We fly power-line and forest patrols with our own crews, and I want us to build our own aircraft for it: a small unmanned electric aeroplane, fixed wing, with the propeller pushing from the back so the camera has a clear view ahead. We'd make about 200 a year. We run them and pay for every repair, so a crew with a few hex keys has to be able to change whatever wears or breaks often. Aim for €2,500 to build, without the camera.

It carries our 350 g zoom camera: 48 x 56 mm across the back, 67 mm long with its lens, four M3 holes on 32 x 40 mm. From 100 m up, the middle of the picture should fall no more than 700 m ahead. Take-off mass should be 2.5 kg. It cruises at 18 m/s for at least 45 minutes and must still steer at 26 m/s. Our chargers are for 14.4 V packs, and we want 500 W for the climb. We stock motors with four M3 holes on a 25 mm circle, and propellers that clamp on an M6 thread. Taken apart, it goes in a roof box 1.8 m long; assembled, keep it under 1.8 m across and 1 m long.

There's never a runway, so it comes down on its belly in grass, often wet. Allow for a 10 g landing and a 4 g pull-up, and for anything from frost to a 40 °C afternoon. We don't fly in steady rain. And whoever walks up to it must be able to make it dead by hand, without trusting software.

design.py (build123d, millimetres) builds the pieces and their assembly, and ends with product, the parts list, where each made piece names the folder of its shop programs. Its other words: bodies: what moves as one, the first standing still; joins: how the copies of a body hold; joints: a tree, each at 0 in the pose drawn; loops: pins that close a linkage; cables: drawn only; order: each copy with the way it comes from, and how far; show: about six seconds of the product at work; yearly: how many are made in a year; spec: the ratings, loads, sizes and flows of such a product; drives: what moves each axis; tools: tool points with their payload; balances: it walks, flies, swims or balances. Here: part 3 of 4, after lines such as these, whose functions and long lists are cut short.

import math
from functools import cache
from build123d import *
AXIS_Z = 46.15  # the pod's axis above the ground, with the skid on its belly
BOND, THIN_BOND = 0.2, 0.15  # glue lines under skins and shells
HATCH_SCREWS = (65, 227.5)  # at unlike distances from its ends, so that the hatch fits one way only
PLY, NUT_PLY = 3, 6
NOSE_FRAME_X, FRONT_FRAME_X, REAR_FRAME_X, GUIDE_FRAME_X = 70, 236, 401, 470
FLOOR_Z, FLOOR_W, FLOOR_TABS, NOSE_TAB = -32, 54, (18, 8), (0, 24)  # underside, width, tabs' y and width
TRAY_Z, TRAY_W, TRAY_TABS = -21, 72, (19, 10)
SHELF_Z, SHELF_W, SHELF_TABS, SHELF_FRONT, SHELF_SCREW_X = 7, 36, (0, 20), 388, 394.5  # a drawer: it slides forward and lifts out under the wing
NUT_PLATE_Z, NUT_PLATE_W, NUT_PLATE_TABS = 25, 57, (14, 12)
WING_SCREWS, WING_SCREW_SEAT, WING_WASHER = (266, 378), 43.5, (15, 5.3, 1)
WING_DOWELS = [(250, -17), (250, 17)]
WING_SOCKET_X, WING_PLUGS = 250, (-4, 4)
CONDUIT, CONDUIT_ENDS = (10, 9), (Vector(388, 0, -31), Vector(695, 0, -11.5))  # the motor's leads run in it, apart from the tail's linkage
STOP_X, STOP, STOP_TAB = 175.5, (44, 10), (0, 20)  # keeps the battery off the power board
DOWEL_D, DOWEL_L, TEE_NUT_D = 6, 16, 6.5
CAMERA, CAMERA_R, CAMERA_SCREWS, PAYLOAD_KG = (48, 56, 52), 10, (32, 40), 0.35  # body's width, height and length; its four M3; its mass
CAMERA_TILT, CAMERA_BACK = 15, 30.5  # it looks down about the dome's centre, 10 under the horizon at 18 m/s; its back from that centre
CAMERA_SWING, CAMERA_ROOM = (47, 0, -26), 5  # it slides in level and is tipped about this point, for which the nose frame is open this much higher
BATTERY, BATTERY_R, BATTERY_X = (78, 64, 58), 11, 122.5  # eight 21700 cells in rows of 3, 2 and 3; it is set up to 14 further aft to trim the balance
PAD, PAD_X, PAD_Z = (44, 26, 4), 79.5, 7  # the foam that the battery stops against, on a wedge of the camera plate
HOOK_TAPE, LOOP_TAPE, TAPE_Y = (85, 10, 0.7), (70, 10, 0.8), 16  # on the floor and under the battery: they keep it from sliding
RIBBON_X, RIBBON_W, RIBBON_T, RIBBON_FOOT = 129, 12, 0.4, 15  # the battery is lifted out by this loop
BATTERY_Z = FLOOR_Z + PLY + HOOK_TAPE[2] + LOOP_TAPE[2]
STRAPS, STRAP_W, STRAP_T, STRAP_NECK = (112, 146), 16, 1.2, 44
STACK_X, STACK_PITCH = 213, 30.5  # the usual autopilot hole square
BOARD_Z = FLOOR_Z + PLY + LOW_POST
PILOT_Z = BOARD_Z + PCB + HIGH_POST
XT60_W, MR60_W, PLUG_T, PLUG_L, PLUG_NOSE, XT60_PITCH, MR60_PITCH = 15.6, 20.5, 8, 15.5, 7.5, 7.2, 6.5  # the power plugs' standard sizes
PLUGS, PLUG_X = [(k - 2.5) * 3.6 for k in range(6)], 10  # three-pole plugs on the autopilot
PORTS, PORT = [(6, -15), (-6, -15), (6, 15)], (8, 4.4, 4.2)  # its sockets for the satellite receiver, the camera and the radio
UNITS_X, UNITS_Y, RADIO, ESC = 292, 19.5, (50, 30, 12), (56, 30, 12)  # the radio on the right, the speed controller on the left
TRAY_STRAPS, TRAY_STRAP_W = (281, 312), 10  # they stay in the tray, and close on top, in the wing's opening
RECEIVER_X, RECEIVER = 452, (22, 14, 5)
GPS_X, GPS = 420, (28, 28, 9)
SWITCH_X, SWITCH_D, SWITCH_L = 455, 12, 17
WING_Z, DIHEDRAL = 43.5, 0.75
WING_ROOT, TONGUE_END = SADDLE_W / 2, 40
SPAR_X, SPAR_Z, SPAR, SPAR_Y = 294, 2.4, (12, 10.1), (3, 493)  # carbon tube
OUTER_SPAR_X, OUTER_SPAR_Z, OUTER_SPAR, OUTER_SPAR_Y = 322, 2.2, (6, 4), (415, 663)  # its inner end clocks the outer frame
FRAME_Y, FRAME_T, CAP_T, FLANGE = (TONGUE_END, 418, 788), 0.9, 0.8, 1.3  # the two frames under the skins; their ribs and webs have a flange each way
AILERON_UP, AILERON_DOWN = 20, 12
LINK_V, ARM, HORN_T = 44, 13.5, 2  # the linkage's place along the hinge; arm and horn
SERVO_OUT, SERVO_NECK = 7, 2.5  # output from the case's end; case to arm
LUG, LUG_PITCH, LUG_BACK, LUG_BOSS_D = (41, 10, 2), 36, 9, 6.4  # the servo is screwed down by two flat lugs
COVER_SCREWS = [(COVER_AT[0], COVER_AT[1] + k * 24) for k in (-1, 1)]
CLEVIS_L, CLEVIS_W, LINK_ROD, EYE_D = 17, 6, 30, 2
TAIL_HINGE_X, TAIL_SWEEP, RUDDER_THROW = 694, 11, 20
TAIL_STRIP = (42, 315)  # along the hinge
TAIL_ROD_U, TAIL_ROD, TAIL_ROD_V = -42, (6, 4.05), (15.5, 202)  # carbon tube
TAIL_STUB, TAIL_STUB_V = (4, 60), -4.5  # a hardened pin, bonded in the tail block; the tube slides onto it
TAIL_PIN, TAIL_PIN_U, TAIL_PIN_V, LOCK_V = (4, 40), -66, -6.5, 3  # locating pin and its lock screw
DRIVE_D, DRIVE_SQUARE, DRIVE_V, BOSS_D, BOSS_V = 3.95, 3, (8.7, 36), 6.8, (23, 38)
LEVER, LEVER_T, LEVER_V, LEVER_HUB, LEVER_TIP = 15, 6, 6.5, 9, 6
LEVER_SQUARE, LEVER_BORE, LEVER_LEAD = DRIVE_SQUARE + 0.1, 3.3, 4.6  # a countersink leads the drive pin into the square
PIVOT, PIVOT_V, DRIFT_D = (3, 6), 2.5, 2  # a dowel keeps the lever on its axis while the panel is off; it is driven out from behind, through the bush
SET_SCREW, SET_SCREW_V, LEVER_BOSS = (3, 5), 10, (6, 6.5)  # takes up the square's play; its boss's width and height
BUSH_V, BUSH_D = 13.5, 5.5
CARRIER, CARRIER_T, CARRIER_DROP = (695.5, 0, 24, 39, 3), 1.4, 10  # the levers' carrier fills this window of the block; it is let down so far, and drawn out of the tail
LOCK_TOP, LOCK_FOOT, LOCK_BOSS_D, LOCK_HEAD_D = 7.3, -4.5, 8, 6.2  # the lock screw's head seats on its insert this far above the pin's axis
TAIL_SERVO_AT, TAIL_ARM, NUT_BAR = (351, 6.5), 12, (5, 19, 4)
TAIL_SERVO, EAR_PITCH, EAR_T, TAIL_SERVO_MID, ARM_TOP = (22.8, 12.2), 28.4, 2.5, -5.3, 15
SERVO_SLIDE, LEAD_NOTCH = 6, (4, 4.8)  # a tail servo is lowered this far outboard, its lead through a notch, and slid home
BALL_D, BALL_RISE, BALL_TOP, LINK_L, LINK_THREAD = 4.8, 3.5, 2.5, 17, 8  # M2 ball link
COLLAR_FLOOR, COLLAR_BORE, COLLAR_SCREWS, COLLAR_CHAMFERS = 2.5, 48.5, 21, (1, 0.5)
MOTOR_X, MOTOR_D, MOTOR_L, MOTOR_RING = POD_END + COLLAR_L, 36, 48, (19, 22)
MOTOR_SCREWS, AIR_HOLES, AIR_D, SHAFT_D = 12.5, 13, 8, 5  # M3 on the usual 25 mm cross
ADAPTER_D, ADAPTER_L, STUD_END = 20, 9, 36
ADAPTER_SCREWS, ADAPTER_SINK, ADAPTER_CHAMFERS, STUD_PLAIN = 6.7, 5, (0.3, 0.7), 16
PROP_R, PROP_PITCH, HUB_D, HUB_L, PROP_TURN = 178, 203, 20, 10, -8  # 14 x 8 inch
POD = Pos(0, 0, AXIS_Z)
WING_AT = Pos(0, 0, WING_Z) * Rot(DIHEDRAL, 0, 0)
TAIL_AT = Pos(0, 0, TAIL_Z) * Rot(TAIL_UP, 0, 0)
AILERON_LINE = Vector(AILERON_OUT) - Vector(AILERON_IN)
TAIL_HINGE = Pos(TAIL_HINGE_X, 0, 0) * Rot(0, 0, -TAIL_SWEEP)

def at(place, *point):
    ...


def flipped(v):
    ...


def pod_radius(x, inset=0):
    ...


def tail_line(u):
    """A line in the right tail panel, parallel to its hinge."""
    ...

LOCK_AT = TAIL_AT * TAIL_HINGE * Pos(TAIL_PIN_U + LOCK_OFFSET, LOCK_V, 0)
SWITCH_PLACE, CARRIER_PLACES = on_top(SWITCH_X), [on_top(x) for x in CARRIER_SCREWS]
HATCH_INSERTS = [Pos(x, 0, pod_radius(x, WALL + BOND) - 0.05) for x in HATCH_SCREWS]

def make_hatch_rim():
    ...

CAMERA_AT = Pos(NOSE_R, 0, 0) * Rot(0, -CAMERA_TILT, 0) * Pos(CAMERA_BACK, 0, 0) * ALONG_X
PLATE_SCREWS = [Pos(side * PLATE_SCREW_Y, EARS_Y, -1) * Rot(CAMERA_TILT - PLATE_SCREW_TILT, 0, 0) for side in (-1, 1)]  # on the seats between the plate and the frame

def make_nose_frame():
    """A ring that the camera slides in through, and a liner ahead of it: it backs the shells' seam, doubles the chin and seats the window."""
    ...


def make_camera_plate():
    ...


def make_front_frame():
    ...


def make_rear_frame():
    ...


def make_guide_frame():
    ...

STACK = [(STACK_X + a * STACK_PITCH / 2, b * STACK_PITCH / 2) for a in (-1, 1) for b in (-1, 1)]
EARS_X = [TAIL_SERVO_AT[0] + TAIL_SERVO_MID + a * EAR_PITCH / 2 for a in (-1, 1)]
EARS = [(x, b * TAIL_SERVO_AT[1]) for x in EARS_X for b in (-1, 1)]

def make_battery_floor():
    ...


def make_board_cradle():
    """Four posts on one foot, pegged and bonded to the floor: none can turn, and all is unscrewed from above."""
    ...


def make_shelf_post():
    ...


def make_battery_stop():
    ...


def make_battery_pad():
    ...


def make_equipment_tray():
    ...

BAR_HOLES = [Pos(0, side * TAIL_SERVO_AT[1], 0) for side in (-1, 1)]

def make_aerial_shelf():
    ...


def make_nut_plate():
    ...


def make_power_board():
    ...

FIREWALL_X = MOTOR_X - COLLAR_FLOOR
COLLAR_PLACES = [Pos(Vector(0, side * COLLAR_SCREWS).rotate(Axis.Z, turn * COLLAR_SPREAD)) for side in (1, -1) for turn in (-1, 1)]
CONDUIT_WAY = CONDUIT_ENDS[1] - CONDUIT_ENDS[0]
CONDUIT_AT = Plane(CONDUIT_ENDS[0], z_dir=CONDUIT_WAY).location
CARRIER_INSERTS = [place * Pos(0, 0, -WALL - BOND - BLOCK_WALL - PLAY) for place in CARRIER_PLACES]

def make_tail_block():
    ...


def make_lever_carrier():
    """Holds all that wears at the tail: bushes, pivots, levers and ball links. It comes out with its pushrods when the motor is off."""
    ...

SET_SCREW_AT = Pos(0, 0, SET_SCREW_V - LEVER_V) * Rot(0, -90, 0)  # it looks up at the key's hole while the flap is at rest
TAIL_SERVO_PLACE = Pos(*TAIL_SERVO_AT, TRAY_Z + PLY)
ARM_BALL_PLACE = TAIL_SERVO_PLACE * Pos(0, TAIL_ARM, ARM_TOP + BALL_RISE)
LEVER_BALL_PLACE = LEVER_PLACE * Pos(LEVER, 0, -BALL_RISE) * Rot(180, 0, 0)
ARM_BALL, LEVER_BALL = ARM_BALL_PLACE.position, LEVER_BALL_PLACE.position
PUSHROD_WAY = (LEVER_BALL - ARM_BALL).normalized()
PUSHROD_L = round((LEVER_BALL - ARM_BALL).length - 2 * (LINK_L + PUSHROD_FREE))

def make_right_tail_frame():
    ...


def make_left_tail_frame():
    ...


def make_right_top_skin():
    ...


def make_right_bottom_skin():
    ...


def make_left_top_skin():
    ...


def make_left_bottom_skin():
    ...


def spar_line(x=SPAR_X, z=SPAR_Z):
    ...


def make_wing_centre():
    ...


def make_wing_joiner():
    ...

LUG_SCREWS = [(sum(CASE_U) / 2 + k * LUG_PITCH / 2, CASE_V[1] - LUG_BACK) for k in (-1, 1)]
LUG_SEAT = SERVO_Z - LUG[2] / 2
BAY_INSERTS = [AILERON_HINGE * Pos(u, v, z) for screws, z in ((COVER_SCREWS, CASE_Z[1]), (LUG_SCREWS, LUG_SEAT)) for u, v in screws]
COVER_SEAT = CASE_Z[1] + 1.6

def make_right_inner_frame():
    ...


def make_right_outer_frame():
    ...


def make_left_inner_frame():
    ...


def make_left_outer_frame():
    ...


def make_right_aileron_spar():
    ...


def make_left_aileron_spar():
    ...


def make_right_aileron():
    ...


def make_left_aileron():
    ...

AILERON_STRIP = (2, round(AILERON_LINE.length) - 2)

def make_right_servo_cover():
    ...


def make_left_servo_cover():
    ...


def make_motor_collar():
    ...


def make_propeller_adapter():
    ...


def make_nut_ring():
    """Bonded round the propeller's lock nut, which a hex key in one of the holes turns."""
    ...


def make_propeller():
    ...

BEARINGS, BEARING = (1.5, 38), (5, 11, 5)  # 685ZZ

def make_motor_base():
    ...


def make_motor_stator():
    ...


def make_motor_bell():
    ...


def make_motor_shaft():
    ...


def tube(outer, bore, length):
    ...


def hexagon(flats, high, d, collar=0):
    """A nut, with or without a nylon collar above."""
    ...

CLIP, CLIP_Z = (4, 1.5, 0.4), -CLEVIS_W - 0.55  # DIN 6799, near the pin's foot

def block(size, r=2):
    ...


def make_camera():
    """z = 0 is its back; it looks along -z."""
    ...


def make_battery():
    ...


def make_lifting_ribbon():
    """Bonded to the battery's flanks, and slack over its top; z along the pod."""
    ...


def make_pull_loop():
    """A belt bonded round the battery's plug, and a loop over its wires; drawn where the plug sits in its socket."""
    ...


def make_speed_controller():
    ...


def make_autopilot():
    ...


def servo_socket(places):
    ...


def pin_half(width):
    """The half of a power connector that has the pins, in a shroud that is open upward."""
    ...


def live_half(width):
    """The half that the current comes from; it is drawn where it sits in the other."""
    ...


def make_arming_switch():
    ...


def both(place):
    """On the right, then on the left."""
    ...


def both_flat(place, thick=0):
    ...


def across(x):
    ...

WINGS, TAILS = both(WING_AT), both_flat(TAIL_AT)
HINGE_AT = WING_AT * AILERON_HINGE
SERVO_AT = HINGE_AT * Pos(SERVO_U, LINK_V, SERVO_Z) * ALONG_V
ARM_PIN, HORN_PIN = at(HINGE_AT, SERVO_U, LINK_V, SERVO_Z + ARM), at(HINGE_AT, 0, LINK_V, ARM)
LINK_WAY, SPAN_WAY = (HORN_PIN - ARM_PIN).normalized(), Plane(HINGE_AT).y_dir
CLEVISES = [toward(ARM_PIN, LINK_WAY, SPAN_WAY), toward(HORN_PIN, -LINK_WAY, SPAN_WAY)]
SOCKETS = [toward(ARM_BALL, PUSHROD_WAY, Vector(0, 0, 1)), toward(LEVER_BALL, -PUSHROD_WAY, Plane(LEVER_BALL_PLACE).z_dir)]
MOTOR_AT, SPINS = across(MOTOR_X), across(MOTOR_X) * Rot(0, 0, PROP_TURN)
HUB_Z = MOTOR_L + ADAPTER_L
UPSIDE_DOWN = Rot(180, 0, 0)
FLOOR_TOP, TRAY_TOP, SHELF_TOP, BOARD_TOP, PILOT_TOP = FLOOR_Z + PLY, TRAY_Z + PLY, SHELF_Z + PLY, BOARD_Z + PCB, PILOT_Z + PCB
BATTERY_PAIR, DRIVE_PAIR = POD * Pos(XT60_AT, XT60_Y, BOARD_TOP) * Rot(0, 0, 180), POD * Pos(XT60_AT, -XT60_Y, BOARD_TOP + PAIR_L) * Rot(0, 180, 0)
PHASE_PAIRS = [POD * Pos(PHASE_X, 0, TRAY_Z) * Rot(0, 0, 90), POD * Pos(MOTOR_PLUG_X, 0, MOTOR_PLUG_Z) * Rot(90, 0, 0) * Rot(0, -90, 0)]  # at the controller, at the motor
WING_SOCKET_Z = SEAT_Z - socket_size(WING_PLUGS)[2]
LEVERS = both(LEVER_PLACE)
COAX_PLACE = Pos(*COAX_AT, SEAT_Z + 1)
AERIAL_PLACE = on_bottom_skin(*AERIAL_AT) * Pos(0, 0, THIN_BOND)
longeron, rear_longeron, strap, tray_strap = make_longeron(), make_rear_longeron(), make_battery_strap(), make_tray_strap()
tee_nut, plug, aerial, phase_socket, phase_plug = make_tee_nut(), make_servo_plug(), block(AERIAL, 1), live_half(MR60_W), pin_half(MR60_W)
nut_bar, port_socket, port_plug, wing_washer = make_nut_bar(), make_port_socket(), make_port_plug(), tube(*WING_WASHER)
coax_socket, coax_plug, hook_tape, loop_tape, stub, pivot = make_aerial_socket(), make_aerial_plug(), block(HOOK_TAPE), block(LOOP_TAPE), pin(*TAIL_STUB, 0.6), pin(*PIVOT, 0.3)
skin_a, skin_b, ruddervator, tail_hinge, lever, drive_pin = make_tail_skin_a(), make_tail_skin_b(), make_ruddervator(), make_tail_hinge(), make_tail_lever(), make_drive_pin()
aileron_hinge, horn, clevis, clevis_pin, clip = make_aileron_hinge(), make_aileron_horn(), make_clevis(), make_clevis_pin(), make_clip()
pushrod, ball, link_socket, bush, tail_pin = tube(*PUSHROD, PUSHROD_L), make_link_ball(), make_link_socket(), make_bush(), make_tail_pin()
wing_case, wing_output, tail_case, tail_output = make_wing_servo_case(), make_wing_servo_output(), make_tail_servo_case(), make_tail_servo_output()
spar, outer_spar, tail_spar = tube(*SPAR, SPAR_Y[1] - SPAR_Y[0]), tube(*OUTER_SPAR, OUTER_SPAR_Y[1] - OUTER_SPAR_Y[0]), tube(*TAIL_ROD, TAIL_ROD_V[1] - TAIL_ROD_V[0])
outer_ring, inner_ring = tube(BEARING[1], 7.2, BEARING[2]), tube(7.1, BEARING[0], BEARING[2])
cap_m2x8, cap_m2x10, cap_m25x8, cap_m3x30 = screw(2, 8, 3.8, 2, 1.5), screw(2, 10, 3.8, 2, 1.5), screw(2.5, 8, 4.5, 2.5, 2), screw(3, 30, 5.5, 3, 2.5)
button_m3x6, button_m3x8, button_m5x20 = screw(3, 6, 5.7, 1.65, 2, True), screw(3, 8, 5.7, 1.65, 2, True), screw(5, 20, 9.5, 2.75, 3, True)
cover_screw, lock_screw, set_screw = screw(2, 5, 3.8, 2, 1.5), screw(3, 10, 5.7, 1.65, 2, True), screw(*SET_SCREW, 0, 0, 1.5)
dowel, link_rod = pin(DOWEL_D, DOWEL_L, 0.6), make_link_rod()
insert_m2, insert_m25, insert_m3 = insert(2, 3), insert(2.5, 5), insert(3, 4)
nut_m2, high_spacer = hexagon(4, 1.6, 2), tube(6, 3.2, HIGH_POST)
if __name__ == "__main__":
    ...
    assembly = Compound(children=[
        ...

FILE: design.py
        POD * make_hatch_rim(),  # Hatch rim-1
        *[POD * place * insert_m3 for place in HATCH_INSERTS],  # Insert M3
        *[POD * Pos(x, 0, pod_radius(x + 3) - BOND) * button_m3x6 for x in HATCH_SCREWS],  # Hatch screw
        POD * make_nose_frame(),  # Nose frame-1
        across(FRONT_FRAME_X) * make_front_frame(),  # Front frame-1
        across(REAR_FRAME_X) * make_rear_frame(),  # Rear frame-1
        across(GUIDE_FRAME_X) * make_guide_frame(),  # Guide frame-1
        *[place * longeron for place in both_flat(Location())],  # Longeron
        *[place * rear_longeron for place in both_flat(Location())],  # Rear longeron
        POD * CONDUIT_AT * tube(*CONDUIT, round(CONDUIT_WAY.length)),  # Conduit-1
        POD * Pos(0, 0, FLOOR_Z) * make_battery_floor(),  # Battery floor-1
        POD * Pos(0, 0, TRAY_Z) * make_equipment_tray(),  # Equipment tray-1
        POD * Pos(0, 0, SHELF_Z) * make_aerial_shelf(),  # Aerial shelf-1
        POD * Pos(SHELF_SCREW_X, 0, TRAY_TOP) * make_shelf_post(),  # Shelf post-1
        POD * Pos(SHELF_SCREW_X, 0, SHELF_TOP) * button_m3x8,  # Shelf screw-1
        POD * Pos(0, 0, NUT_PLATE_Z) * make_nut_plate(),  # Nut plate-1
        *[POD * Pos(x, 0, NUT_PLATE_Z) * UPSIDE_DOWN * tee_nut for x in WING_SCREWS],  # Tee nut
        POD * Pos(WING_SOCKET_X, 0, WING_SOCKET_Z) * servo_socket(WING_PLUGS),  # Wing socket-1
        POD * CAMERA_AT * make_camera(),  # Camera-1
        POD * CAMERA_AT * make_camera_plate(),  # Camera plate-1
        *[POD * CAMERA_AT * Pos(0, 0, PLY) * place * button_m3x8 for place in GridLocations(*CAMERA_SCREWS, 2, 2)],  # Camera screw
        *[POD * CAMERA_AT * place * Pos(0, 0, PLY) * button_m3x8 for place in PLATE_SCREWS],  # Plate screw
        across(PAD_X) * Pos(0, PAD_Z) * make_battery_pad(),  # Battery pad-1
        POD * Pos(BATTERY_X, 0, BATTERY_Z) * make_battery(),  # Battery-1
        *[place * hook_tape for place in both(Pos(BATTERY_X + (HOOK_TAPE[0] - LOOP_TAPE[0]) / 2 - 2, TAPE_Y, FLOOR_TOP))],  # Hook tape
        *[place * loop_tape for place in both(Pos(BATTERY_X, TAPE_Y, BATTERY_Z - LOOP_TAPE[2]))],  # Loop tape
        across(RIBBON_X) * Pos(0, BATTERY_Z) * make_lifting_ribbon(),  # Lifting ribbon-1
        across(STOP_X) * Pos(0, FLOOR_TOP) * make_battery_stop(),  # Battery stop-1
        *[across(x) * Pos(0, BATTERY_Z) * strap for x in STRAPS],  # Battery strap
        POD * Pos(STACK_X, 0, FLOOR_TOP) * make_board_cradle(),  # Board cradle-1
        POD * Pos(STACK_X, 0, BOARD_Z) * make_power_board(),  # Power board-1
        BATTERY_PAIR * pin_half(XT60_W),  # Battery socket-1
        BATTERY_PAIR * live_half(XT60_W),  # Battery plug-1
        BATTERY_PAIR * make_pull_loop(),  # Pull loop-1
        DRIVE_PAIR * live_half(XT60_W),  # Drive socket-1
        DRIVE_PAIR * pin_half(XT60_W),  # Drive plug-1
        *[place * phase_socket for place in PHASE_PAIRS],  # Phase socket
        *[place * phase_plug for place in PHASE_PAIRS],  # Phase plug
        *[POD * Pos(x, y, BOARD_TOP) * high_spacer for x, y in STACK],  # High spacer
        POD * Pos(STACK_X, 0, PILOT_Z) * make_autopilot(),  # Autopilot-1
        *[POD * Pos(x, y, PILOT_TOP) * cap_m3x30 for x, y in STACK],  # Autopilot screw
        POD * Pos(STACK_X + PLUG_X, 0, PILOT_TOP) * servo_socket(PLUGS),  # Servo socket-1
        *[POD * Pos(x, y, z + 1) * plug for x, ys, z in ((STACK_X + PLUG_X, PLUGS, PILOT_TOP), (WING_SOCKET_X, WING_PLUGS, WING_SOCKET_Z)) for y in ys],  # Servo plug
        *[POD * Pos(STACK_X + x, y, PILOT_TOP) * port_socket for x, y in PORTS],  # Port socket
        *[POD * Pos(STACK_X + x, y, PILOT_TOP + 1) * port_plug for x, y in PORTS],  # Port plug
        POD * Pos(UNITS_X, UNITS_Y, TRAY_TOP) * block(RADIO),  # Radio-1
        POD * Pos(UNITS_X, -UNITS_Y, TRAY_TOP) * make_speed_controller(),  # Speed controller-1
        *[across(x) * Pos(0, TRAY_Z + (PLY + RADIO[2]) / 2) * tray_strap for x in TRAY_STRAPS],  # Tray strap
        POD * Pos(RECEIVER_X, 0, SHELF_TOP) * block(RECEIVER, 1),  # Receiver-1
        POD * Pos(GPS_X, 0, SHELF_TOP) * block(GPS, 5),  # Satellite receiver-1
        *[place * aerial for place in both(AERIAL_PLACE)],  # Aerial
        *[place * coax_socket for place in both(COAX_PLACE)],  # Aerial socket
        *[place * coax_plug for place in both(COAX_PLACE)],  # Aerial plug
        POD * SWITCH_PLACE * make_arming_switch(),  # Arming switch-1
        *[place * tail_case for place in both(TAIL_SERVO_PLACE)],  # Tail servo case
        *[place * tail_output for place in both(TAIL_SERVO_PLACE * Rot(0, 0, 90))],  # Tail servo output
        *[POD * Pos(x, y, TRAY_TOP + EAR_T) * cap_m2x10 for x, y in EARS],  # Servo screw
        *[POD * Pos(x, 0, TRAY_Z - NUT_BAR[2]) * nut_bar for x in EARS_X],  # Nut bar
        *[place * pushrod for place in both(Plane((ARM_BALL + LEVER_BALL - PUSHROD_WAY * PUSHROD_L) / 2, z_dir=PUSHROD_WAY).location)],  # Pushrod
        *[place * link_rod for end in SOCKETS for place in both(end * Pos(LINK_L - LINK_THREAD + 1, 0, 0) * Rot(0, -90, 0))],  # Pushrod stud
        *[place * link_socket for end in SOCKETS for place in both(end)],  # Link socket
        *[place * nut_m2 for end in SOCKETS for place in both(end * Pos(LINK_L, 0, 0) * Rot(0, 90, 0))],  # Pushrod nut
        *[place * ball for end in (ARM_BALL_PLACE, LEVER_BALL_PLACE) for place in both(end)],  # Link ball
        *[place * cap_m2x8 for place in both(ARM_BALL_PLACE * Pos(0, 0, BALL_TOP))],  # Arm screw
        *[place * cap_m2x10 for place in both(LEVER_BALL_PLACE * Pos(0, 0, BALL_TOP))],  # Ball screw
        POD * make_tail_block(),  # Tail block-1
        POD * make_lever_carrier(),  # Lever carrier-1
        *[POD * place * button_m3x8 for place in CARRIER_PLACES],  # Carrier screw
        *[place * bush for place in both(tail_line(0) * Pos(0, 0, BUSH_V) * UPSIDE_DOWN)],  # Bush
        *[place * lever for place in LEVERS],  # Tail lever
        *[place * pivot for place in both(tail_line(0) * Pos(0, 0, PIVOT_V))],  # Lever pivot
        *[place * stub for place in both(tail_line(TAIL_ROD_U) * Pos(0, 0, TAIL_STUB_V))],  # Tail stub
        *[place * SET_SCREW_AT * Pos(0, 0, DRIVE_SQUARE / 2 + SET_SCREW[1]) * set_screw for place in LEVERS],  # Set screw
        *[place * insert_m3 for place in both(LOCK_AT * Pos(0, 0, LOCK_TOP))],  # Insert M3
        *[POD * CAMERA_AT * place * insert_m3 for place in PLATE_SCREWS],  # Insert M3
        *[POD * place * insert_m3 for place in CARRIER_INSERTS],  # Insert M3
        *[POD * Pos(*p) * insert_m3 for p in [*((x, y, BOARD_Z) for x, y in STACK), (SHELF_SCREW_X, 0, SHELF_Z)]],  # Insert M3
        *[place * lock_screw for place in both(LOCK_AT * Pos(0, 0, LOCK_TOP))],  # Lock screw
        *[across(FIREWALL_X) * place * insert_m25 for place in COLLAR_PLACES],  # Insert M2.5
        TAILS[0] * make_right_tail_frame(),  # Right tail frame-1
        both(TAIL_AT)[1] * make_left_tail_frame(),  # Left tail frame-1
        *[place * skin_a for place in TAILS],  # Tail skin A
        *[place * skin_b for place in TAILS],  # Tail skin B
        *[place * tail_spar for place in both(tail_line(TAIL_ROD_U) * Pos(0, 0, TAIL_ROD_V[0]))],  # Tail spar
        *[place * tail_pin for place in both(tail_line(TAIL_PIN_U) * Pos(0, 0, TAIL_PIN_V))],  # Tail pin
        *[place * TAIL_HINGE * Pos(0, TAIL_STRIP[0], 0) * tail_hinge for place in TAILS],  # Tail hinge
        *[place * ruddervator for place in TAILS],  # Ruddervator
        *[place * drive_pin for place in both(tail_line(0) * Pos(0, 0, DRIVE_V[0]))],  # Drive pin
        POD * make_wing_centre(),  # Wing centre-1
        POD * Pos(SPAR_X, 0, WING_Z + SPAR_Z) * make_wing_joiner(),  # Wing joiner-1
        *[POD * Pos(x, y, NUT_PLATE_Z) * dowel for x, y in WING_DOWELS],  # Wing dowel
        *[POD * Pos(x, 0, WING_SCREW_SEAT) * wing_washer for x in WING_SCREWS],  # Wing washer
        *[POD * Pos(x, 0, WING_SCREW_SEAT + WING_WASHER[2]) * button_m5x20 for x in WING_SCREWS],  # Wing screw
        *[place * spar for place in both(WING_AT * spar_line() * Pos(0, 0, SPAR_Y[0]))],  # Main spar
        *[place * outer_spar for place in both(WING_AT * spar_line(OUTER_SPAR_X, OUTER_SPAR_Z) * Pos(0, 0, OUTER_SPAR_Y[0]))],  # Outer spar
        WINGS[0] * make_right_top_skin(),  # Right top skin-1
        WINGS[1] * make_left_top_skin(),  # Left top skin-1
        WINGS[0] * make_right_bottom_skin(),  # Right bottom skin-1
        WINGS[1] * make_left_bottom_skin(),  # Left bottom skin-1
        WINGS[0] * make_right_inner_frame(),  # Right inner frame-1
        WINGS[1] * make_left_inner_frame(),  # Left inner frame-1
        WINGS[0] * make_right_outer_frame(),  # Right outer frame-1
        WINGS[1] * make_left_outer_frame(),  # Left outer frame-1
        WINGS[0] * make_right_aileron_spar(),  # Right aileron spar-1
        WINGS[1] * make_left_aileron_spar(),  # Left aileron spar-1
        WINGS[0] * make_right_aileron(),  # Right aileron-1
        WINGS[1] * make_left_aileron(),  # Left aileron-1
        *[place * aileron_hinge for place in both_flat(HINGE_AT * Pos(0, AILERON_STRIP[0], 0))],  # Aileron hinge
        *[place * horn for place in both_flat(HINGE_AT * Pos(0, LINK_V + HORN_T / 2, 0) * Rot(90, 0, 0), HORN_T)],  # Aileron horn
        WINGS[0] * make_right_servo_cover(),  # Right servo cover-1
        WINGS[1] * make_left_servo_cover(),  # Left servo cover-1

        *[place * insert_m2 for seat in BAY_INSERTS for place in both(WING_AT * seat)],  # Insert M2
        *[place * cover_screw for u, v in COVER_SCREWS for place in both(HINGE_AT * Pos(u, v, COVER_SEAT))],  # Cover screw
        *[place * cover_screw for u, v in LUG_SCREWS for place in both(HINGE_AT * Pos(u, v, LUG_SEAT + LUG[2]))],  # Lug screw
        *[place * wing_case for place in both(SERVO_AT)],  # Wing servo case
        *[place * wing_output for place in both(SERVO_AT * Rot(0, 0, -90))],  # Wing servo output
        *[place * clevis for end in CLEVISES for place in both(end)],  # Clevis
        *[place * nut_m2 for end in CLEVISES for place in both(end * Pos(CLEVIS_L, 0, 0) * Rot(0, 90, 0))],  # Clevis nut
        *[place * clevis_pin for end in CLEVISES for place in both(end * Pos(0, 0, CLEVIS_W / 2))],  # Clevis pin
        *[place * clip for end in CLEVISES for place in both(end * Pos(0, 0, CLEVIS_W / 2 + CLIP_Z))],  # Clevis clip
        *[place * link_rod for place in both(Plane((ARM_PIN + HORN_PIN + LINK_WAY * LINK_ROD) / 2, z_dir=LINK_WAY).location)],  # Link rod
        MOTOR_AT * make_motor_collar(),  # Motor collar-1
        *[MOTOR_AT * place * cap_m25x8 for place in COLLAR_PLACES],  # Collar screw
        *[MOTOR_AT * Pos(0, 0, -COLLAR_FLOOR) * place * UPSIDE_DOWN * button_m3x6 for place in PolarLocations(MOTOR_SCREWS, 4, 45)],  # Motor screw
        MOTOR_AT * make_motor_base(),  # Motor base-1
        MOTOR_AT * make_motor_stator(),  # Motor stator-1
        *[MOTOR_AT * Pos(0, 0, z) * outer_ring for z in BEARINGS],  # Bearing outer ring
        *[SPINS * Pos(0, 0, z) * inner_ring for z in BEARINGS],  # Bearing inner ring
        SPINS * make_motor_bell(),  # Motor bell-1
        SPINS * Pos(0, 0, MOTOR_RING[0]) * tube(MOTOR_D, MOTOR_D - 5, MOTOR_RING[1] - MOTOR_RING[0]),  # Magnet keeper-1
        SPINS * make_motor_shaft(),  # Motor shaft-1
        SPINS * Pos(0, 0, MOTOR_L) * make_propeller_adapter(),  # Propeller adapter-1
        *[SPINS * Pos(0, 0, HUB_Z - ADAPTER_SINK) * place * cap_m25x8 for place in PolarLocations(ADAPTER_SCREWS, 4)],  # Adapter screw
        SPINS * Pos(0, 0, HUB_Z) * make_propeller(),  # Propeller-1
        SPINS * Pos(0, 0, HUB_Z + HUB_L) * tube(12, 6.4, 1.6),  # Propeller washer-1
        SPINS * Pos(0, 0, HUB_Z + HUB_L + 1.6) * hexagon(10, 5.2, 6, collar=1.8),  # Propeller nut-1
        SPINS * Pos(0, 0, HUB_Z + HUB_L + 1.9) * make_nut_ring(),  # Nut ring-1
    ])


# ================================================================ product
GREY, NYLON, WOOD = "#b2b6b9 paint", "#3c3d40 plastic", "plywood"
SIDES = (("Right", 1), ("Left", 2))
MOTOR = "brushless outrunner motor 36 x 48, 550 KV, 14 poles, 14.4 V 35 A, shaft 5"
SERVO = "metal gears, ball bearing, 5.5 V, stalls at 0.45 N m and 1.2 A, 0.13 s for 60 deg, with arm"
WING_SERVO_NAME, TAIL_SERVO_NAME = f"digital wing servo 30 x 10 x 30, two lugs {LUG_PITCH} apart, {SERVO}", f"digital micro servo 23 x 12, {SERVO}"
BALL_LINK = "ball link M2, ball 4.8"


def made(name, material, finish, **more):
    return {name: {"folder": name.lower().replace(" ", "_"), "material": material, "finish": finish, **more}}


def unit(name, sold_as, material, finish, grams, **more):
    return {name: {"bought": sold_as, "material": material, "finish": finish, "grams": grams, **more}}


def thread(d, pitch, start, end, male=False):
    return {"male": male, "d": d, "pitch": pitch, "from": list(start), "to": list(end)}


def tapped(d, pitch, places, start, end):
    return [thread(d, pitch, at(p, 0, 0, start), at(p, 0, 0, end)) for p in places]


pieces = {}
for name in ("Lower shell", "Upper shell", "Hatch", "Right top skin", "Left top skin", "Right bottom skin", "Left bottom skin", "Tail skin A", "Tail skin B"):
    pieces |= made(name, "ASA", GREY)
for name in ("Wing centre", "Right aileron", "Left aileron", "Ruddervator", "Right tail frame", "Left tail frame", "Right servo cover", "Left servo cover"):
    pieces |= made(name, "PA12", GREY)
for name in ("Nose frame", "Camera plate", "Hatch rim", "Longeron", "Rear longeron", "Board cradle", "Shelf post", "Tail block", "Lever carrier",
             "Right aileron spar", "Left aileron spar", "Right inner frame", "Left inner frame", "Right outer frame", "Left outer frame"):
    pieces |= made(name, "PA12", NYLON)
for name in ("Front frame", "Rear frame", "Guide frame", "Battery floor", "Battery stop", "Equipment tray", "Aerial shelf", "Nut plate"):
    pieces |= made(name, "plywood", WOOD)
for name in ("Aileron hinge", "Tail hinge"):
    pieces |= made(name, "fabric", "#4a4636 fabric", flexible=True)  # woven aramid, its edges set stiff with resin before it goes in, masked and left dry where it bends
pieces |= made("Battery pad", "foam", "black foam")  # self-adhesive closed-cell EPDM
pieces |= made("Nose window", "PC", "clear")
pieces |= made("Power board", "FR4", "green plastic")
pieces |= made("Wing joiner", "aluminium 7075-T6", "aluminium")
pieces |= made("Aileron horn", "aluminium 5052-H32", "aluminium")
pieces |= made("Nut bar", "aluminium 6061-T6", "aluminium", threads=tapped(2, 0.4, BAR_HOLES, 0, NUT_BAR[2]))
pieces |= made("Tail lever", "aluminium 6061-T6", "aluminium", threads=tapped(2, 0.4, [Pos(LEVER, 0, 0)], 0, LEVER_T) + tapped(SET_SCREW[0], 0.5, [SET_SCREW_AT], LEVER_BOSS[1], LEVER_BORE / 2))
pieces |= made("Drive pin", "aluminium 7075-T6", "aluminium")
pieces |= made("Nut ring", "aluminium 7075-T6", "aluminium")
pieces |= made("Tail pin", "stainless steel 304", "stainless steel")
pieces |= made("Motor collar", "aluminium 6061-T6", "black anodised")
pieces |= made("Propeller adapter", "aluminium 7075-T6", "aluminium", threads=[thread(6, 1, (0, 0, STUD_END), (0, 0, STUD_PLAIN), True)])
# Screws in metal go in with medium thread locker; those in inserts, the wing's and the set screws have a nylon patch instead
for name, standard in {
    "Hatch screw": "ISO7380 M3x6", "Autopilot screw": "ISO4762 M3x30", "Motor screw": "ISO7380 M3x6",
    "Camera screw": "ISO7380 M3x8", "Plate screw": "ISO7380 M3x8", "Carrier screw": "ISO7380 M3x8", "Shelf screw": "ISO7380 M3x8",
    "Wing screw": "ISO7380 M5x20",  # 1.5 N m
    "Servo screw": "ISO4762 M2x10", "Ball screw": "ISO4762 M2x10", "Arm screw": "ISO4762 M2x8", "Cover screw": "ISO4762 M2x5", "Lug screw": "ISO4762 M2x5",
    "Collar screw": "ISO4762 M2.5x8", "Adapter screw": "ISO4762 M2.5x8",
    "Lock screw": "ISO7380 M3x10", "Set screw": "ISO4026 M3x5",  # 0.4 N m
    "Propeller nut": "ISO7040 M6", "Propeller washer": "ISO7089 M6",  # 2 N m
    "Pushrod nut": "ISO4032 M2", "Clevis nut": "ISO4032 M2", "Clevis clip": f"DIN6799 {CLIP[1]}",
    "Wing dowel": f"ISO2338 {DOWEL_D}x{DOWEL_L}", "Lever pivot": f"ISO2338 {PIVOT[0]}x{PIVOT[1]}", "Link rod": f"ROD M2x{LINK_ROD}", "Pushrod stud": f"ROD M2x{LINK_ROD}",
    "Insert M2": "INSERT M2x3", "Insert M2.5": "INSERT M2.5x5", "Insert M3": "INSERT M3x4",
}.items():
    pieces[name] = {"bought": standard}
pieces["Collar screw"]["finish"] = "blackened steel"
for entry in (
    unit("Main spar", "roll-wrapped carbon fibre tube 12 x 10, 490 long", "carbon fibre", "black plastic", 26),  # its bore is sold 0.1 over, to slide on a bar
    unit("Outer spar", "pultruded carbon fibre tube 6 x 4, 248 long", "carbon fibre", "black plastic", 6.1),
    unit("Tail spar", "roll-wrapped carbon fibre tube 6 x 4, 186.5 long", "carbon fibre", "black plastic", 4.5),  # its bore likewise, by 0.05
    unit("Tail stub", "hardened dowel pin 4 m6 x 60, steel, DIN 6325", "hardened steel", "steel", 5.9),
    unit("Pushrod", f"pultruded carbon fibre tube 4 x 2, {PUSHROD_L} long", "carbon fibre", "black plastic", 4.3),  # its bore likewise
    unit("Wing washer", "large or penny washer ISO7093 M5, 15 x 1, zinc steel", "mild steel", "zinc steel", 1.2),
    unit("Tee nut", "round-base tee nut M5 x 8, flange 17 with three holes, steel", "mild steel", "zinc steel", 2.7, threads=[thread(5, 0.8, (0, 0, -6.8), (0, 0, 1.2))]),
    unit("Conduit", f"glass-epoxy tube 10 x 9, {round(CONDUIT_WAY.length)} long, ends rounded", "glass fibre and epoxy", "#b9c48f plastic", 8.5),
    unit("High spacer", "round spacer 6 x 3.2 x 20, aluminium", "aluminium", "aluminium", 1.1),
    unit("Bush", "flanged plain bush 4 x 5.5 x 4, flange 9.5, plastic", "filled pa6 with solid lubricant", "dark grey plastic", 0.12),
    unit("Hook tape", "self-adhesive low-profile hook tape 10 x 85", "PA6", "black fabric", 0.4),
    unit("Loop tape", "self-adhesive low-profile loop tape 10 x 70", "fabric", "black fabric", 0.3),
    unit("Lifting ribbon", "woven polyester ribbon 12 x 150", "fabric", "black fabric", 0.5, flexible=True),
    unit("Pull loop", "woven polyester ribbon 7 x 120", "fabric", "red fabric", 0.4, flexible=True),
    unit("Plug cover", "printed vinyl label 56 x 40 x 0.3, removable outdoor adhesive, left dry along its rear edge", "vinyl", "red plastic", 0.9),
    unit("Belly skid", "self-adhesive polyurethane protection tape 30 x 0.5, 500 long, punched 9 for the drain", "polyurethane", "black plastic", 9.2),
    unit("Battery strap", "hook-and-loop strap 16 x 280", "fabric", "black fabric", 4, flexible=True),
    unit("Tray strap", "hook-and-loop strap 10 x 220", "fabric", "black fabric", 1.8, flexible=True),
    unit("Battery", "lithium-ion pack 4S2P 21700, 14.4 V 9.6 Ah, 45 A, with thermistor and protection board that opens after 1 s at 120 A", "lithium cells in shrink sleeve", "#27508c plastic", 650),
    unit("Battery socket", "XT60 socket for boards, 60 A", "PA6", "yellow plastic", 3.5),
    unit("Battery plug", "XT60 plug, 60 A", "PA6", "yellow plastic", 3.5),
    unit("Drive socket", "XT60 upright socket for boards, with sleeves, 60 A", "PA6", "yellow plastic", 3.5),
    unit("Drive plug", "XT60 plug with pins, 60 A", "PA6", "yellow plastic", 3.5),
    unit("Phase socket", "MR60 three-pole socket, 60 A", "PA6", "yellow plastic", 3.5),
    unit("Phase plug", "MR60 three-pole plug, 60 A", "PA6", "yellow plastic", 3.5),
    unit("Wing socket", "shrouded socket for two three-pole servo plugs, pitch 2.54, 3 A", "PA6", "black plastic", 1),
    unit("Servo socket", "shrouded socket for six three-pole servo plugs, pitch 2.54, 3 A", "PA6", "black plastic", 2),
    unit("Servo plug", "three-pole servo plug, pitch 2.54, keyed, 3 A", "PA6", "black plastic", 0.4),
    unit("Port socket", "latching four-pole socket, pitch 1.25, 1 A", "PA6", "white plastic", 0.2),
    unit("Port plug", "latching four-pole plug, pitch 1.25, 1 A", "PA6", "white plastic", 0.1),
    unit("Camera", "HD zoom camera module 48 x 56, 14.4 V 4 W, HD-SDI output, serial control", "aluminium and glass", "black anodised", 1000 * PAYLOAD_KG,
         threads=tapped(3, 0.5, GridLocations(*CAMERA_SCREWS, 2, 2), 0, -7)),
    unit("Autopilot", "autopilot 30.5 x 30.5 with damped gyros and accelerometers, and barometer, 5 V 1 W, with two servo banks that are fed apart", "FR4", "black plastic", 12),
    unit("Speed controller", "brushless speed controller 3-4S, 60 A, with current limit, brake and heat sink", "aluminium and FR4", "#8c1d1d plastic", 45),
    unit("Radio", "telemetry and video radio, 14.4 V 3 W", "aluminium", "aluminium", 35),
    unit("Receiver", "control receiver 868 MHz, 5 V 0.3 W", "FR4", "black plastic", 3),
    unit("Satellite receiver", "satellite receiver with compass, 5 V 0.3 W", "FR4 and ceramic", "black plastic", 14),
    unit("Aerial", "stick-on aerial 60 x 9", "FR4", "black plastic", 1.5),
    unit("Aerial socket", "MMCX panel socket, 50 ohm", "brass", "brass", 0.6),
    unit("Aerial plug", "MMCX right-angle plug, 50 ohm", "brass", "brass", 0.5),
    unit("Arming switch", "latching changeover push switch, 12 mm, 24 V 1 A", "PA6", "red plastic", 4),
    unit("Wing servo case", WING_SERVO_NAME, "aluminium", "#7a1c22 paint", 21),
    unit("Wing servo output", WING_SERVO_NAME, "steel", "aluminium", 1.5),
    unit("Tail servo case", TAIL_SERVO_NAME, "pa6, glass-filled", "black plastic", 17),
    unit("Tail servo output", TAIL_SERVO_NAME, "steel", "aluminium", 1.5, threads=tapped(2, 0.4, [Pos(TAIL_ARM, 0, 0)], ARM_TOP, ARM_TOP - 3)),
    unit("Clevis", "clevis M2 for a 2 mm pin", "aluminium", "aluminium", 0.8, threads=[thread(2, 0.4, (CLEVIS_L, 0, 0), (CLEVIS_L - 9, 0, 0))]),
    unit("Clevis pin", "headed pin 2 x 7.4 with a groove for an E-clip", "stainless steel", "stainless steel", 0.2),
    unit("Link socket", BALL_LINK, "PA6", "black plastic", 0.3, threads=[thread(2, 0.4, (LINK_L, 0, 0), (LINK_L - LINK_THREAD, 0, 0))]),
    unit("Link ball", BALL_LINK, "brass", "brass", 0.4),
    unit("Motor base", MOTOR, "aluminium 7075", "black anodised", 20, threads=tapped(3, 0.5, PolarLocations(MOTOR_SCREWS, 4, 45), 0, 4.5)),
    unit("Motor stator", MOTOR, "copper on silicon steel", "copper", 68),
    unit("Bearing outer ring", MOTOR, "bearing steel", "steel", 1.4),
    unit("Bearing inner ring", MOTOR, "bearing steel", "steel", 0.6),
    unit("Motor bell", MOTOR, "aluminium, steel and magnets", "black anodised", 52, threads=tapped(2.5, 0.45, PolarLocations(ADAPTER_SCREWS, 4), MOTOR_L, MOTOR_L - 4)),
    unit("Magnet keeper", MOTOR, "aluminium", "aluminium", 2),
    unit("Motor shaft", MOTOR, "steel", "steel", 8),
    unit("Propeller", "two-blade propeller 14 x 8 inch, right-hand, bore 6", "carbon-filled PA6", "#403e3d plastic", 28),  # it pushes, turning clockwise seen from behind
):
    pieces |= entry


def copies(name, *numbers):
    return [f"{name}-{k}" for k in numbers]


def xyz(v):
    return [round(c, 4) for c in v]


def sided(v, k):
    return v if k == 1 else flipped(v)


def point(v, k=1):
    """A point of the right side, or its twin on the left, in the product's frame."""
    return xyz(sided(Vector(v), k) + Vector(0, 0, AXIS_Z))


def glued(first, *others):
    return [[first, other, "glue"] for other in others]


def put(names, way=None, travel=0, **more):
    names = [names] if isinstance(names, str) else names
    return {"put": names, **({"from": xyz(Vector(way)), "travel": travel} if way is not None else {}), **more}


def group(name, *steps):
    return {"group": name, "steps": list(steps)}


UP, DOWN, AFT, FORE = (0, 0, 1), (0, 0, -1), (1, 0, 0), (-1, 0, 0)
PLATE_SCREW_WAY = Plane(CAMERA_AT * PLATE_SCREWS[0]).z_dir
FOUR, FRAMES = (1, 2, 3, 4), ["Nose frame-1", "Front frame-1", "Rear frame-1", "Guide frame-1"]
LONGERONS = copies("Longeron", 1, 2) + copies("Rear longeron", 1, 2)
ROTOR = ["Motor bell-1", "Magnet keeper-1", "Motor shaft-1", *copies("Bearing inner ring", 1, 2)]
STATOR = ["Motor base-1", "Motor stator-1", *copies("Bearing outer ring", 1, 2)]

bodies = {"airframe": ["Lower shell-1"], "propeller": [*ROTOR, "Propeller adapter-1", *copies("Adapter screw", *FOUR), "Propeller-1", "Propeller washer-1", "Propeller nut-1", "Nut ring-1"]}
joints = [{"name": "propeller", "type": "hinge", "on": "airframe", "moves": "propeller", "at": point((MOTOR_X + MOTOR_L / 2, 0, 0)), "axis": list(FORE)}]
drives = [{"joint": "propeller", "by": ["Motor stator-1", "Motor bell-1"], "rated": 0.45, "peak": 0.6, "speed": 42000}]  # the speed controller holds the current to 35 A
loops = []
joins = [
    # Every glue face is bare and sanded. The shells lap the longerons, the nose frame's liner and the tail block along their whole seam.
    *glued("Lower shell-1", "Upper shell-1", "Nose window-1", "Tail block-1", *FRAMES, *LONGERONS),
    *glued("Upper shell-1", "Nose window-1", "Hatch rim-1", "Tail block-1", *FRAMES, *LONGERONS), *glued("Hatch rim-1", *FRAMES[:2]),
    *glued("Nose frame-1", "Nose window-1"), *glued("Conduit-1", "Rear frame-1"),
    *glued("Battery plug-1", "Pull loop-1"), *glued("Propeller nut-1", "Nut ring-1"), *glued("Power board-1", *copies("High spacer", *FOUR)),
    *glued("Battery floor-1", *FRAMES[:2], "Battery stop-1", "Board cradle-1", *copies("Hook tape", 1, 2)), *glued("Battery-1", "Lifting ribbon-1", *copies("Loop tape", 1, 2)),
    *glued("Equipment tray-1", *FRAMES[1:3], "Shelf post-1", "Phase plug-1", *copies("Nut bar", 1, 2), *copies("Tray strap", 1, 2)),
    *glued("Nut plate-1", *FRAMES[1:3], "Wing socket-1", *copies("Tee nut", 1, 2), *copies("Aerial socket", 1, 2)), *glued("Wing centre-1", *copies("Wing dowel", 1, 2)),
    *glued("Tail block-1", *copies("Tail stub", 1, 2)), *[[c, "Lever carrier-1", "press"] for c in copies("Bush", 1, 2) + copies("Lever pivot", 1, 2)],
    ["Phase plug-2", "Tail block-1", "clamp"],
    # Stuck on with foam tape, and the switch bedded in silicone, so that each peels off
    *glued("Aerial shelf-1", "Satellite receiver-1", "Receiver-1"),
    *glued("Camera plate-1", "Battery pad-1"), *glued("Upper shell-1", "Arming switch-1"),
    *glued("Lower shell-1", "Belly skid-1"), *glued("Hatch-1", "Plug cover-1"),  # these two by their own adhesive, on the paint
    *[[c, "Power board-1", "solder"] for c in ("Battery socket-1", "Drive socket-1")], *[[c, "Autopilot-1", "solder"] for c in ("Servo socket-1", *copies("Port socket", 1, 2, 3))],
    # Plugs hold by their sprung contacts or a latch, and pull out by hand
    *[[f"{name} plug-{n}", f"{name} socket-{n}", "press"] for name, count in dict(Battery=1, Drive=1, Phase=2, Port=3, Aerial=2).items() for n in range(1, count + 1)],
    *[[f"Servo plug-{n}", "Servo socket-1" if n <= len(PLUGS) else "Wing socket-1", "press"] for n in range(1, 9)],
    # Inserts, here and in the wing, are knurled and melted in
    *[[c, "Hatch rim-1", "press"] for c in copies("Insert M3", 1, 2)], *[[c, "Nose frame-1", "press"] for c in copies("Insert M3", 5, 6)],
    *[[c, "Tail block-1", "press"] for c in copies("Insert M3", 3, 4) + copies("Insert M2.5", *FOUR)], *[[c, "Lever carrier-1", "press"] for c in copies("Insert M3", 7, 8)],
    *[[c, "Board cradle-1", "press"] for c in copies("Insert M3", 9, 10, 11, 12)], ["Insert M3-13", "Shelf post-1", "press"],
    # The straps close by hook and loop
    *[[c, held, "tie"] for c in copies("Battery strap", 1, 2) for held in ("Battery-1", "Battery floor-1")],
    *[[c, held, "tie"] for c in copies("Tray strap", 1, 2) for held in ("Radio-1", "Speed controller-1")],
]
wing_steps, tail_steps, servo_steps, block_steps, lever_steps, pushrod_steps, small_groups = [], [], [], [], [], [], []
for Side, k in SIDES:
    side = Side.lower()
    hinge, wing, tail = Plane(HINGE_AT), Plane(WING_AT), Plane(TAIL_AT * TAIL_HINGE)
    out, lift, top = sided(wing.y_dir, k), sided(wing.z_dir, k), sided(hinge.z_dir, k)
    along, normal, span = sided(tail.y_dir, k), sided(tail.z_dir, k), sided(SPAN_WAY, k)
    aileron, rudder = f"{side} aileron", f"{side} ruddervator"
    skins, frames = [f"{Side} top skin-1", f"{Side} bottom skin-1"], [f"{Side} inner frame-1", f"{Side} outer frame-1"]
    bodies |= {
        aileron: [f"{Side} aileron-1", f"Aileron horn-{k}"],
        f"{aileron} servo": [f"Wing servo output-{k}"],
        f"{aileron} link": [f"Link rod-{k}", *copies("Clevis", k, k + 2), *copies("Clevis nut", k, k + 2), *copies("Clevis pin", k, k + 2), *copies("Clevis clip", k, k + 2)],
        rudder: [f"Ruddervator-{k}", f"Drive pin-{k}", f"Tail lever-{k}", f"Set screw-{k}", f"Link ball-{k + 2}", f"Ball screw-{k}"],
        f"{rudder} servo": [f"Tail servo output-{k}", f"Link ball-{k}", f"Arm screw-{k}"],
        f"{side} pushrod": [f"Pushrod-{k}", *copies("Pushrod stud", k, k + 2), *copies("Link socket", k, k + 2), *copies("Pushrod nut", k, k + 2)],
    }
    turn = 1 if k == 1 else -1  # a positive angle lowers the trailing edge on both sides
    joints += [
        {"name": aileron, "type": "hinge", "on": "airframe", "moves": aileron, "at": point(at(HINGE_AT, 0, AILERON_LINE.length / 2, 0), k), "axis": xyz(span * turn),
         "range": [-AILERON_UP, AILERON_DOWN], "flexes": f"Aileron hinge-{k}"},
        {"name": f"{aileron} servo", "type": "hinge", "on": "airframe", "moves": f"{aileron} servo", "at": point(at(SERVO_AT, 0, 0, -SERVO_NECK), k), "axis": xyz(span * turn)},
        {"name": f"{aileron} link", "type": "hinge", "on": f"{aileron} servo", "moves": f"{aileron} link", "at": point(ARM_PIN, k), "axis": xyz(span * turn)},
        {"name": rudder, "type": "hinge", "on": "airframe", "moves": rudder, "at": point(at(tail_line(0), 0, 0, BUSH_V + 1), k), "axis": xyz(along * turn),
         "range": [-RUDDER_THROW, RUDDER_THROW], "flexes": f"Tail hinge-{k}"},
        {"name": f"{rudder} servo", "type": "hinge", "on": "airframe", "moves": f"{rudder} servo", "at": point(at(TAIL_SERVO_PLACE, 0, 0, 9), k), "axis": list(UP)},
        {"name": f"{side} pushrod", "type": "ball", "on": f"{rudder} servo", "moves": f"{side} pushrod", "at": point(ARM_BALL, k), "axis": xyz(sided(PUSHROD_WAY, k))},
    ]
    loops += [{"between": [f"{aileron} link", aileron], "at": point(HORN_PIN, k), "axis": xyz(span)},
              {"between": [f"{side} pushrod", rudder], "at": point(LEVER_BALL, k), "axis": xyz(along), "type": "ball"}]
    # Each flap is driven through its linkage, an aileron at 1:1 and a ruddervator at 1.24:1; its range is set in the autopilot.
    drives += [{"joint": aileron, "by": [f"Wing servo case-{k}", f"Wing servo output-{k}"], "rated": 0.15, "peak": 0.44, "speed": 450},
               {"joint": rudder, "by": [f"Tail servo case-{k}", f"Tail servo output-{k}"], "rated": 0.18, "peak": 0.55, "speed": 370}]
    joins += [
        *glued(f"Longeron-{k}", *FRAMES[:3]), *glued(f"Rear longeron-{k}", *FRAMES[2:], "Tail block-1"),
        # Each carbon tube is bonded at its inner end only and slides in the ribs, so that the plastic can grow and shrink with the weather
        *glued(f"Main spar-{k}", "Wing centre-1", "Wing joiner-1"), *glued(f"Outer spar-{k}", frames[0]),
        *glued(skins[0], skins[1], "Wing centre-1", f"{Side} aileron spar-1", *frames),
        *glued(skins[1], "Wing centre-1", f"{Side} aileron spar-1", f"Aerial-{k}", *frames),
        *glued(frames[0], "Wing centre-1", frames[1]), *glued(f"{Side} aileron spar-1", *frames),
        *glued(f"Aileron hinge-{k}", f"{Side} aileron spar-1", f"{Side} aileron-1"), *glued(f"Aileron horn-{k}", f"{Side} aileron-1"),
        *glued(f"Pushrod-{k}", *copies("Pushrod stud", k, k + 2)),
        *[[c, frames[0], "press"] for c in copies("Insert M2", *range(k, 9, 2))],
        *glued(f"{Side} tail frame-1", f"Tail skin A-{k}", f"Tail skin B-{k}", f"Tail spar-{k}", f"Tail pin-{k}", f"Tail hinge-{k}"),
        *glued(f"Tail skin A-{k}", f"Tail skin B-{k}"), *glued(f"Ruddervator-{k}", f"Tail hinge-{k}", f"Drive pin-{k}"),  # the pin sets while the panel is plugged on a master block
    ]
    link_way, rod_way, chord_way, face = sided(LINK_WAY, k), sided(PUSHROD_WAY, k), sided(tail.x_dir, k), normal * turn  # face: the way that skin A looks
    small_groups += [
        group(f"{aileron} link", put(f"Link rod-{k}"), put(f"Clevis nut-{k}", -link_way, 15), put(f"Clevis nut-{k + 2}", link_way, 15),
              put(f"Clevis-{k}", -link_way, 15), put(f"Clevis-{k + 2}", link_way, 15)),
        group(f"{side} pushrod", put(f"Pushrod-{k}"), *[step for n, way in ((k, -rod_way), (k + 2, rod_way)) for step in (
            put(f"Pushrod stud-{n}", way, 25), put(f"Pushrod nut-{n}", way, 15), put([f"Link socket-{n}", f"Link ball-{n}"], way, 15))]),
        group(f"{side} lever", put(f"Tail lever-{k}"), put(f"Set screw-{k}", normal, 20)),
        group(f"{side} tail", put(f"{Side} tail frame-1"), put(f"Tail spar-{k}", -along, 220), put(f"Tail pin-{k}", -along, 40), put(f"Tail skin A-{k}", face, 20), put(f"Tail skin B-{k}", -face, 20),
              put(f"Tail hinge-{k}", chord_way, 20), put(f"Ruddervator-{k}", chord_way, 20), put(f"Drive pin-{k}", -along, 40)),
    ]
    wing_steps += [
        put(frames[0], out, SPAR_Y[1] - TONGUE_END + 10), put(copies("Insert M2", *range(k, 9, 2)), top, 20), put(f"Outer spar-{k}", out, 90), put(frames[1], out, OUTER_SPAR_Y[1] - FRAME_Y[1] + 10),
        put(skins[1], -lift, 30), put(f"{Side} aileron spar-1", lift, 30), put(f"Aerial-{k}", lift, 30), put(skins[0], lift, 30),
        put(f"Aileron hinge-{k}", AFT, 60), put(f"{Side} aileron-1", AFT, 60), put(f"Aileron horn-{k}", top, 30),
        put([f"Wing servo case-{k}", f"Wing servo output-{k}"], top, 30), put(copies("Lug screw", k, k + 2), top, 30),
        put(f"@{aileron} link", top, 20), put(copies("Clevis pin", k, k + 2), span, 15), put(f"Clevis clip-{k}", -link_way, 6), put(f"Clevis clip-{k + 2}", link_way, 6),
        put(f"{Side} servo cover-1", top, 30), put(copies("Cover screw", k, k + 2), top, 20),
    ]
    outboard = sided(Vector(0, 1, 0), k)
    block_steps += [put(f"Insert M3-{k + 2}", normal, 20)]
    lever_steps += [put(f"Bush-{k}", path=[xyz(-along * 3.6), xyz(-normal * 30)]), put(f"@{side} lever", -normal, 30), put(f"Lever pivot-{k}", along, 40)]
    pushrod_steps += [put(f"@{side} pushrod", path=[xyz(-along * 3), [-100, 0, 0]]), put(f"Ball screw-{k}", -along, 45)]
    servo_steps += [put([f"Tail servo case-{k}", f"Tail servo output-{k}"], path=[xyz(outboard * SERVO_SLIDE), [0, 0, 18], xyz(-outboard * SERVO_SLIDE), [0, 0, 60]])]
    # A panel is pushed on; its lock screw is run down past the pin and its lever's set screw is tightened, both from outside
    tail_steps += [put(f"Tail stub-{k}", along, 30), put(f"@{side} tail", along, 60), put(f"Lock screw-{k}", normal, 30)]

order = [
    *small_groups,
    group("nose frame", put("Nose frame-1"), put(copies("Insert M3", 5, 6), PLATE_SCREW_WAY, 20)),
    group("cradle", put("Board cradle-1"), put(copies("Insert M3", 9, 10, 11, 12), UP, 20)),
    group("floor", put("Battery floor-1"), put("@cradle", UP, 20), put(["Battery stop-1", *copies("Hook tape", 1, 2)], UP, 20), put(copies("Battery strap", 1, 2), in_place="threaded")),
    group("battery", put("Battery-1"), put(copies("Loop tape", 1, 2), DOWN, 20), put("Lifting ribbon-1", UP, 50)),
    group("battery plug", put("Battery plug-1"), put("Pull loop-1", UP, 30)),
    group("shelf post", put("Shelf post-1"), put("Insert M3-13", UP, 20)),
    group("tray", put("Equipment tray-1"), put(copies("Nut bar", 1, 2), DOWN, 20), put("@shelf post", UP, 20), put("Phase plug-1", DOWN, 30),
          put(copies("Tray strap", 1, 2), in_place="threaded")),
    group("nut plate", put("Nut plate-1"), put(copies("Tee nut", 1, 2), DOWN, 20), put(["Wing socket-1", *copies("Aerial socket", 1, 2)], UP, 20)),
    group("tail block", put("Tail block-1"), put(copies("Insert M2.5", *FOUR), AFT, 20), *block_steps),
    group("linkage", put("Lever carrier-1"), put(copies("Insert M3", 7, 8), UP, 20), *lever_steps, *pushrod_steps),
    group("motor plugs", put("Phase socket-2"), put("Phase plug-2", AFT, 20)),
    group("upper shell", put("Upper shell-1"), put("Hatch rim-1", DOWN, 60), put(copies("Insert M3", 1, 2), UP, 20)),
    group("camera", put("Camera plate-1"), put("Camera-1", -Plane(CAMERA_AT).z_dir, 20), put(copies("Camera screw", *FOUR), Plane(CAMERA_AT).z_dir, 20), put("Battery pad-1", AFT, 20)),
    group("power board", put("Power board-1"), put(["Battery socket-1", "Drive socket-1", *copies("High spacer", *FOUR)], UP, 20)),
    group("autopilot", put("Autopilot-1"), put(["Servo socket-1", *copies("Port socket", 1, 2, 3)], UP, 20)),
    group("shelf", put("Aerial shelf-1"), put(["Satellite receiver-1", "Receiver-1"], UP, 20)),
    group("drive", put("Motor collar-1"), put(STATOR + ROTOR, AFT, 30), put(copies("Motor screw", *FOUR), FORE, 30),
          put("Propeller adapter-1", AFT, 20), put(copies("Adapter screw", *FOUR), AFT, 45)),
    group("propeller nut", put("Propeller nut-1"), put("Nut ring-1", AFT, 20)),
    group("wing", put("Wing centre-1"), put(copies("Wing dowel", 1, 2), DOWN, 20), put("Main spar-2", flipped(Plane(WING_AT).y_dir), 50),
          put("Wing joiner-1", -flipped(Plane(WING_AT).y_dir), 130), put("Main spar-1", Plane(WING_AT).y_dir, 90), *wing_steps),
    # The bare pod is bonded shut round its frame and the phase lead; then its seam is filled and it is painted, as are the wing and the tail panels once they are closed.
    put("Front frame-1"), put("@floor", FORE, 30), put("@nose frame", FORE, 30), put("@tray", AFT, 30), put("@nut plate", AFT, 30), put("Rear frame-1", AFT, 30),
    put("Longeron-1", (0, 1, 0), 40), put("Rear longeron-1", (0, 1, 0), 40), put("Guide frame-1", (0, -1, 0), 40),
    put("Longeron-2", (0, -1, 0), 40), put("Rear longeron-2", (0, -1, 0), 40), put("@tail block", AFT, 90),
    put("Conduit-1", CONDUIT_WAY.normalized(), 370),  # the phase lead is drawn through it, and its rear socket soldered on, while the frame is open
    put("Lower shell-1", DOWN, 60), put("@upper shell", UP, 60), put("Nose window-1", FORE, 20), put("Arming switch-1", Plane(SWITCH_PLACE).z_dir, 30),
    # All that follows goes in, and comes out again, through the hatch, the wing's opening and the tail's open end. The linkage is slid in from the tail, and lifted into its window.
    *servo_steps, put(copies("Servo screw", *FOUR), UP, 80),
    put("@linkage", turn={"at": point((ARM_BALL.X, 0, ARM_BALL.Z)), "axis": [0, 1, 0], "angle": round(math.degrees(CARRIER_DROP / (CARRIER[0] - ARM_BALL.X)), 2)}, path=[[410, 0, 0]]),
    put(copies("Carrier screw", 1, 2), UP, 30), put(copies("Arm screw", 1, 2), UP, 60),
    # Through the hatch
    put("@power board", path=[[0, 0, 2], [-24, 0, 0], [0, 0, 80]]),
    put("@autopilot", path=[[0, 0, 2], [-12, 0, 0], [0, 0, 60]]), put(copies("Autopilot screw", *FOUR), UP, 80),
    put("@camera", turn={"at": point(CAMERA_SWING), "axis": [0, 1, 0], "angle": CAMERA_TILT}, path=[[72, 0, 0], [0, 0, 90]]), put(copies("Plate screw", 1, 2), PLATE_SCREW_WAY, 100),
    # Under the wing, into the open straps. Both of the controller's plugs are pushed straight down: one there, one under the hatch.
    put("Radio-1", path=[[0, 0, 14], [14, -UNITS_Y, 0], [0, 0, 60]]), put("Speed controller-1", path=[[0, 0, 14], [16, UNITS_Y, 0], [0, 0, 60]]),
    put("Drive plug-1", UP, 60), put("@shelf", path=[[-109, 0, 0], [0, 0, 50]]), put("Shelf screw-1", UP, 50), put("Phase socket-1", UP, 50),
    # The phase lead is drawn out of the tail and plugged to the motor in the open; it slides back through its conduit, and the slack lies under the tray
    *tail_steps, put("@motor plugs", AFT, 50), put("@drive", AFT, 30), put(copies("Collar screw", *FOUR), AFT, 70),
    put(copies("Servo plug", *range(1, 7)), path=[[0, 0, 8], [-12, 0, 0], [0, 0, 40]]), put(copies("Port plug", 1, 2, 3), UP, 50), put(copies("Servo plug", 7, 8) + copies("Aerial plug", 1, 2), UP, 30),
    put("@wing", UP, 40), put(copies("Wing washer", 1, 2), UP, 30), put(copies("Wing screw", 1, 2), UP, 40),
    put("Propeller-1", AFT, 40), put("Propeller washer-1", AFT, 30), put("@propeller nut", AFT, 30),
    put("@battery", UP, 90), put("@battery plug", UP, 60), put("Hatch-1", UP, 40), put(copies("Hatch screw", 1, 2), UP, 20),
    put("Plug cover-1", UP, 20), put("Belly skid-1", DOWN, 20),
]


def lead(d, colours, *corners, k=1):
    """One core a colour, side by side. Straight legs between the corners, each bent to over three diameters."""
    way = [Vector(c) for c in corners]
    legs = [(b - a).normalized() for a, b in zip(way, way[1:])]
    beside = legs[0].cross(Vector(0, 1, 0) if abs(legs[0].Y) < 0.9 else Vector(1, 0, 0)).cross(legs[0]).normalized()
    through = [(way[0], legs[0], beside)]
    for corner, before, after in zip(way[1:], legs, legs[1:]):
        angle = before.get_angle(after)
        back = max((2.6 + len(colours) / 2) * d * math.tan(math.radians(angle) / 2), 1.5)
        through.append((corner - before * back, before, beside))
        beside = beside.rotate(Axis((0, 0, 0), before.cross(after)), angle) if angle > 0.01 else beside
        through.append((corner + after * back, after, beside))
    through.append((way[-1], legs[-1], beside))
    return [{"d": d, "finish": f"{colour} rubber", "through": [["airframe", point(p + across * d * (n - (len(colours) - 1) / 2), k), xyz(sided(v, k))] for p, v, across in through]}
            for n, colour in enumerate(colours)]


def from_plug(number, z):
    """Up out of a servo plug, over the autopilot's edge and down to height z, where it goes aft through the front frame."""
    y, x = PLUGS[number], STACK_X + PLUG_X
    return [(x, y, PLUG_TOP), (x, y, PLUG_TOP + 6), (RISER_X, y, PLUG_TOP + 6), (RISER_X, y, z)]


def from_port(number):
    x, y = PORTS[number]
    return [(STACK_X + x, y, PILOT_TOP + 7), (STACK_X + x, y, PORT_WAY)]


# Cable ways, all
CORE, PAIR, THREE, QUAD = 1.1, ("black", "red"), ("black", "red", "orange"), ("black", "red", "orange", "white")
RISER_X, PLUG_TOP, PORT_WAY, JACK_TOP = FRONT_FRAME_X - 1.6, PILOT_TOP + 13, PILOT_TOP + 12.5, BOARD_TOP + 7
ESC_FRONT, ESC_BACK, RADIO_FRONT, RADIO_BACK, UNITS_Z = UNITS_X - ESC[0] / 2, UNITS_X + ESC[0] / 2, UNITS_X - RADIO[0] / 2, UNITS_X + RADIO[0] / 2, TRAY_TOP + ESC[2] / 2
RECEIVER_Z, SWITCH_END = SHELF_TOP + RECEIVER[2] / 2, at(SWITCH_PLACE, 0, 0, -SWITCH_L)
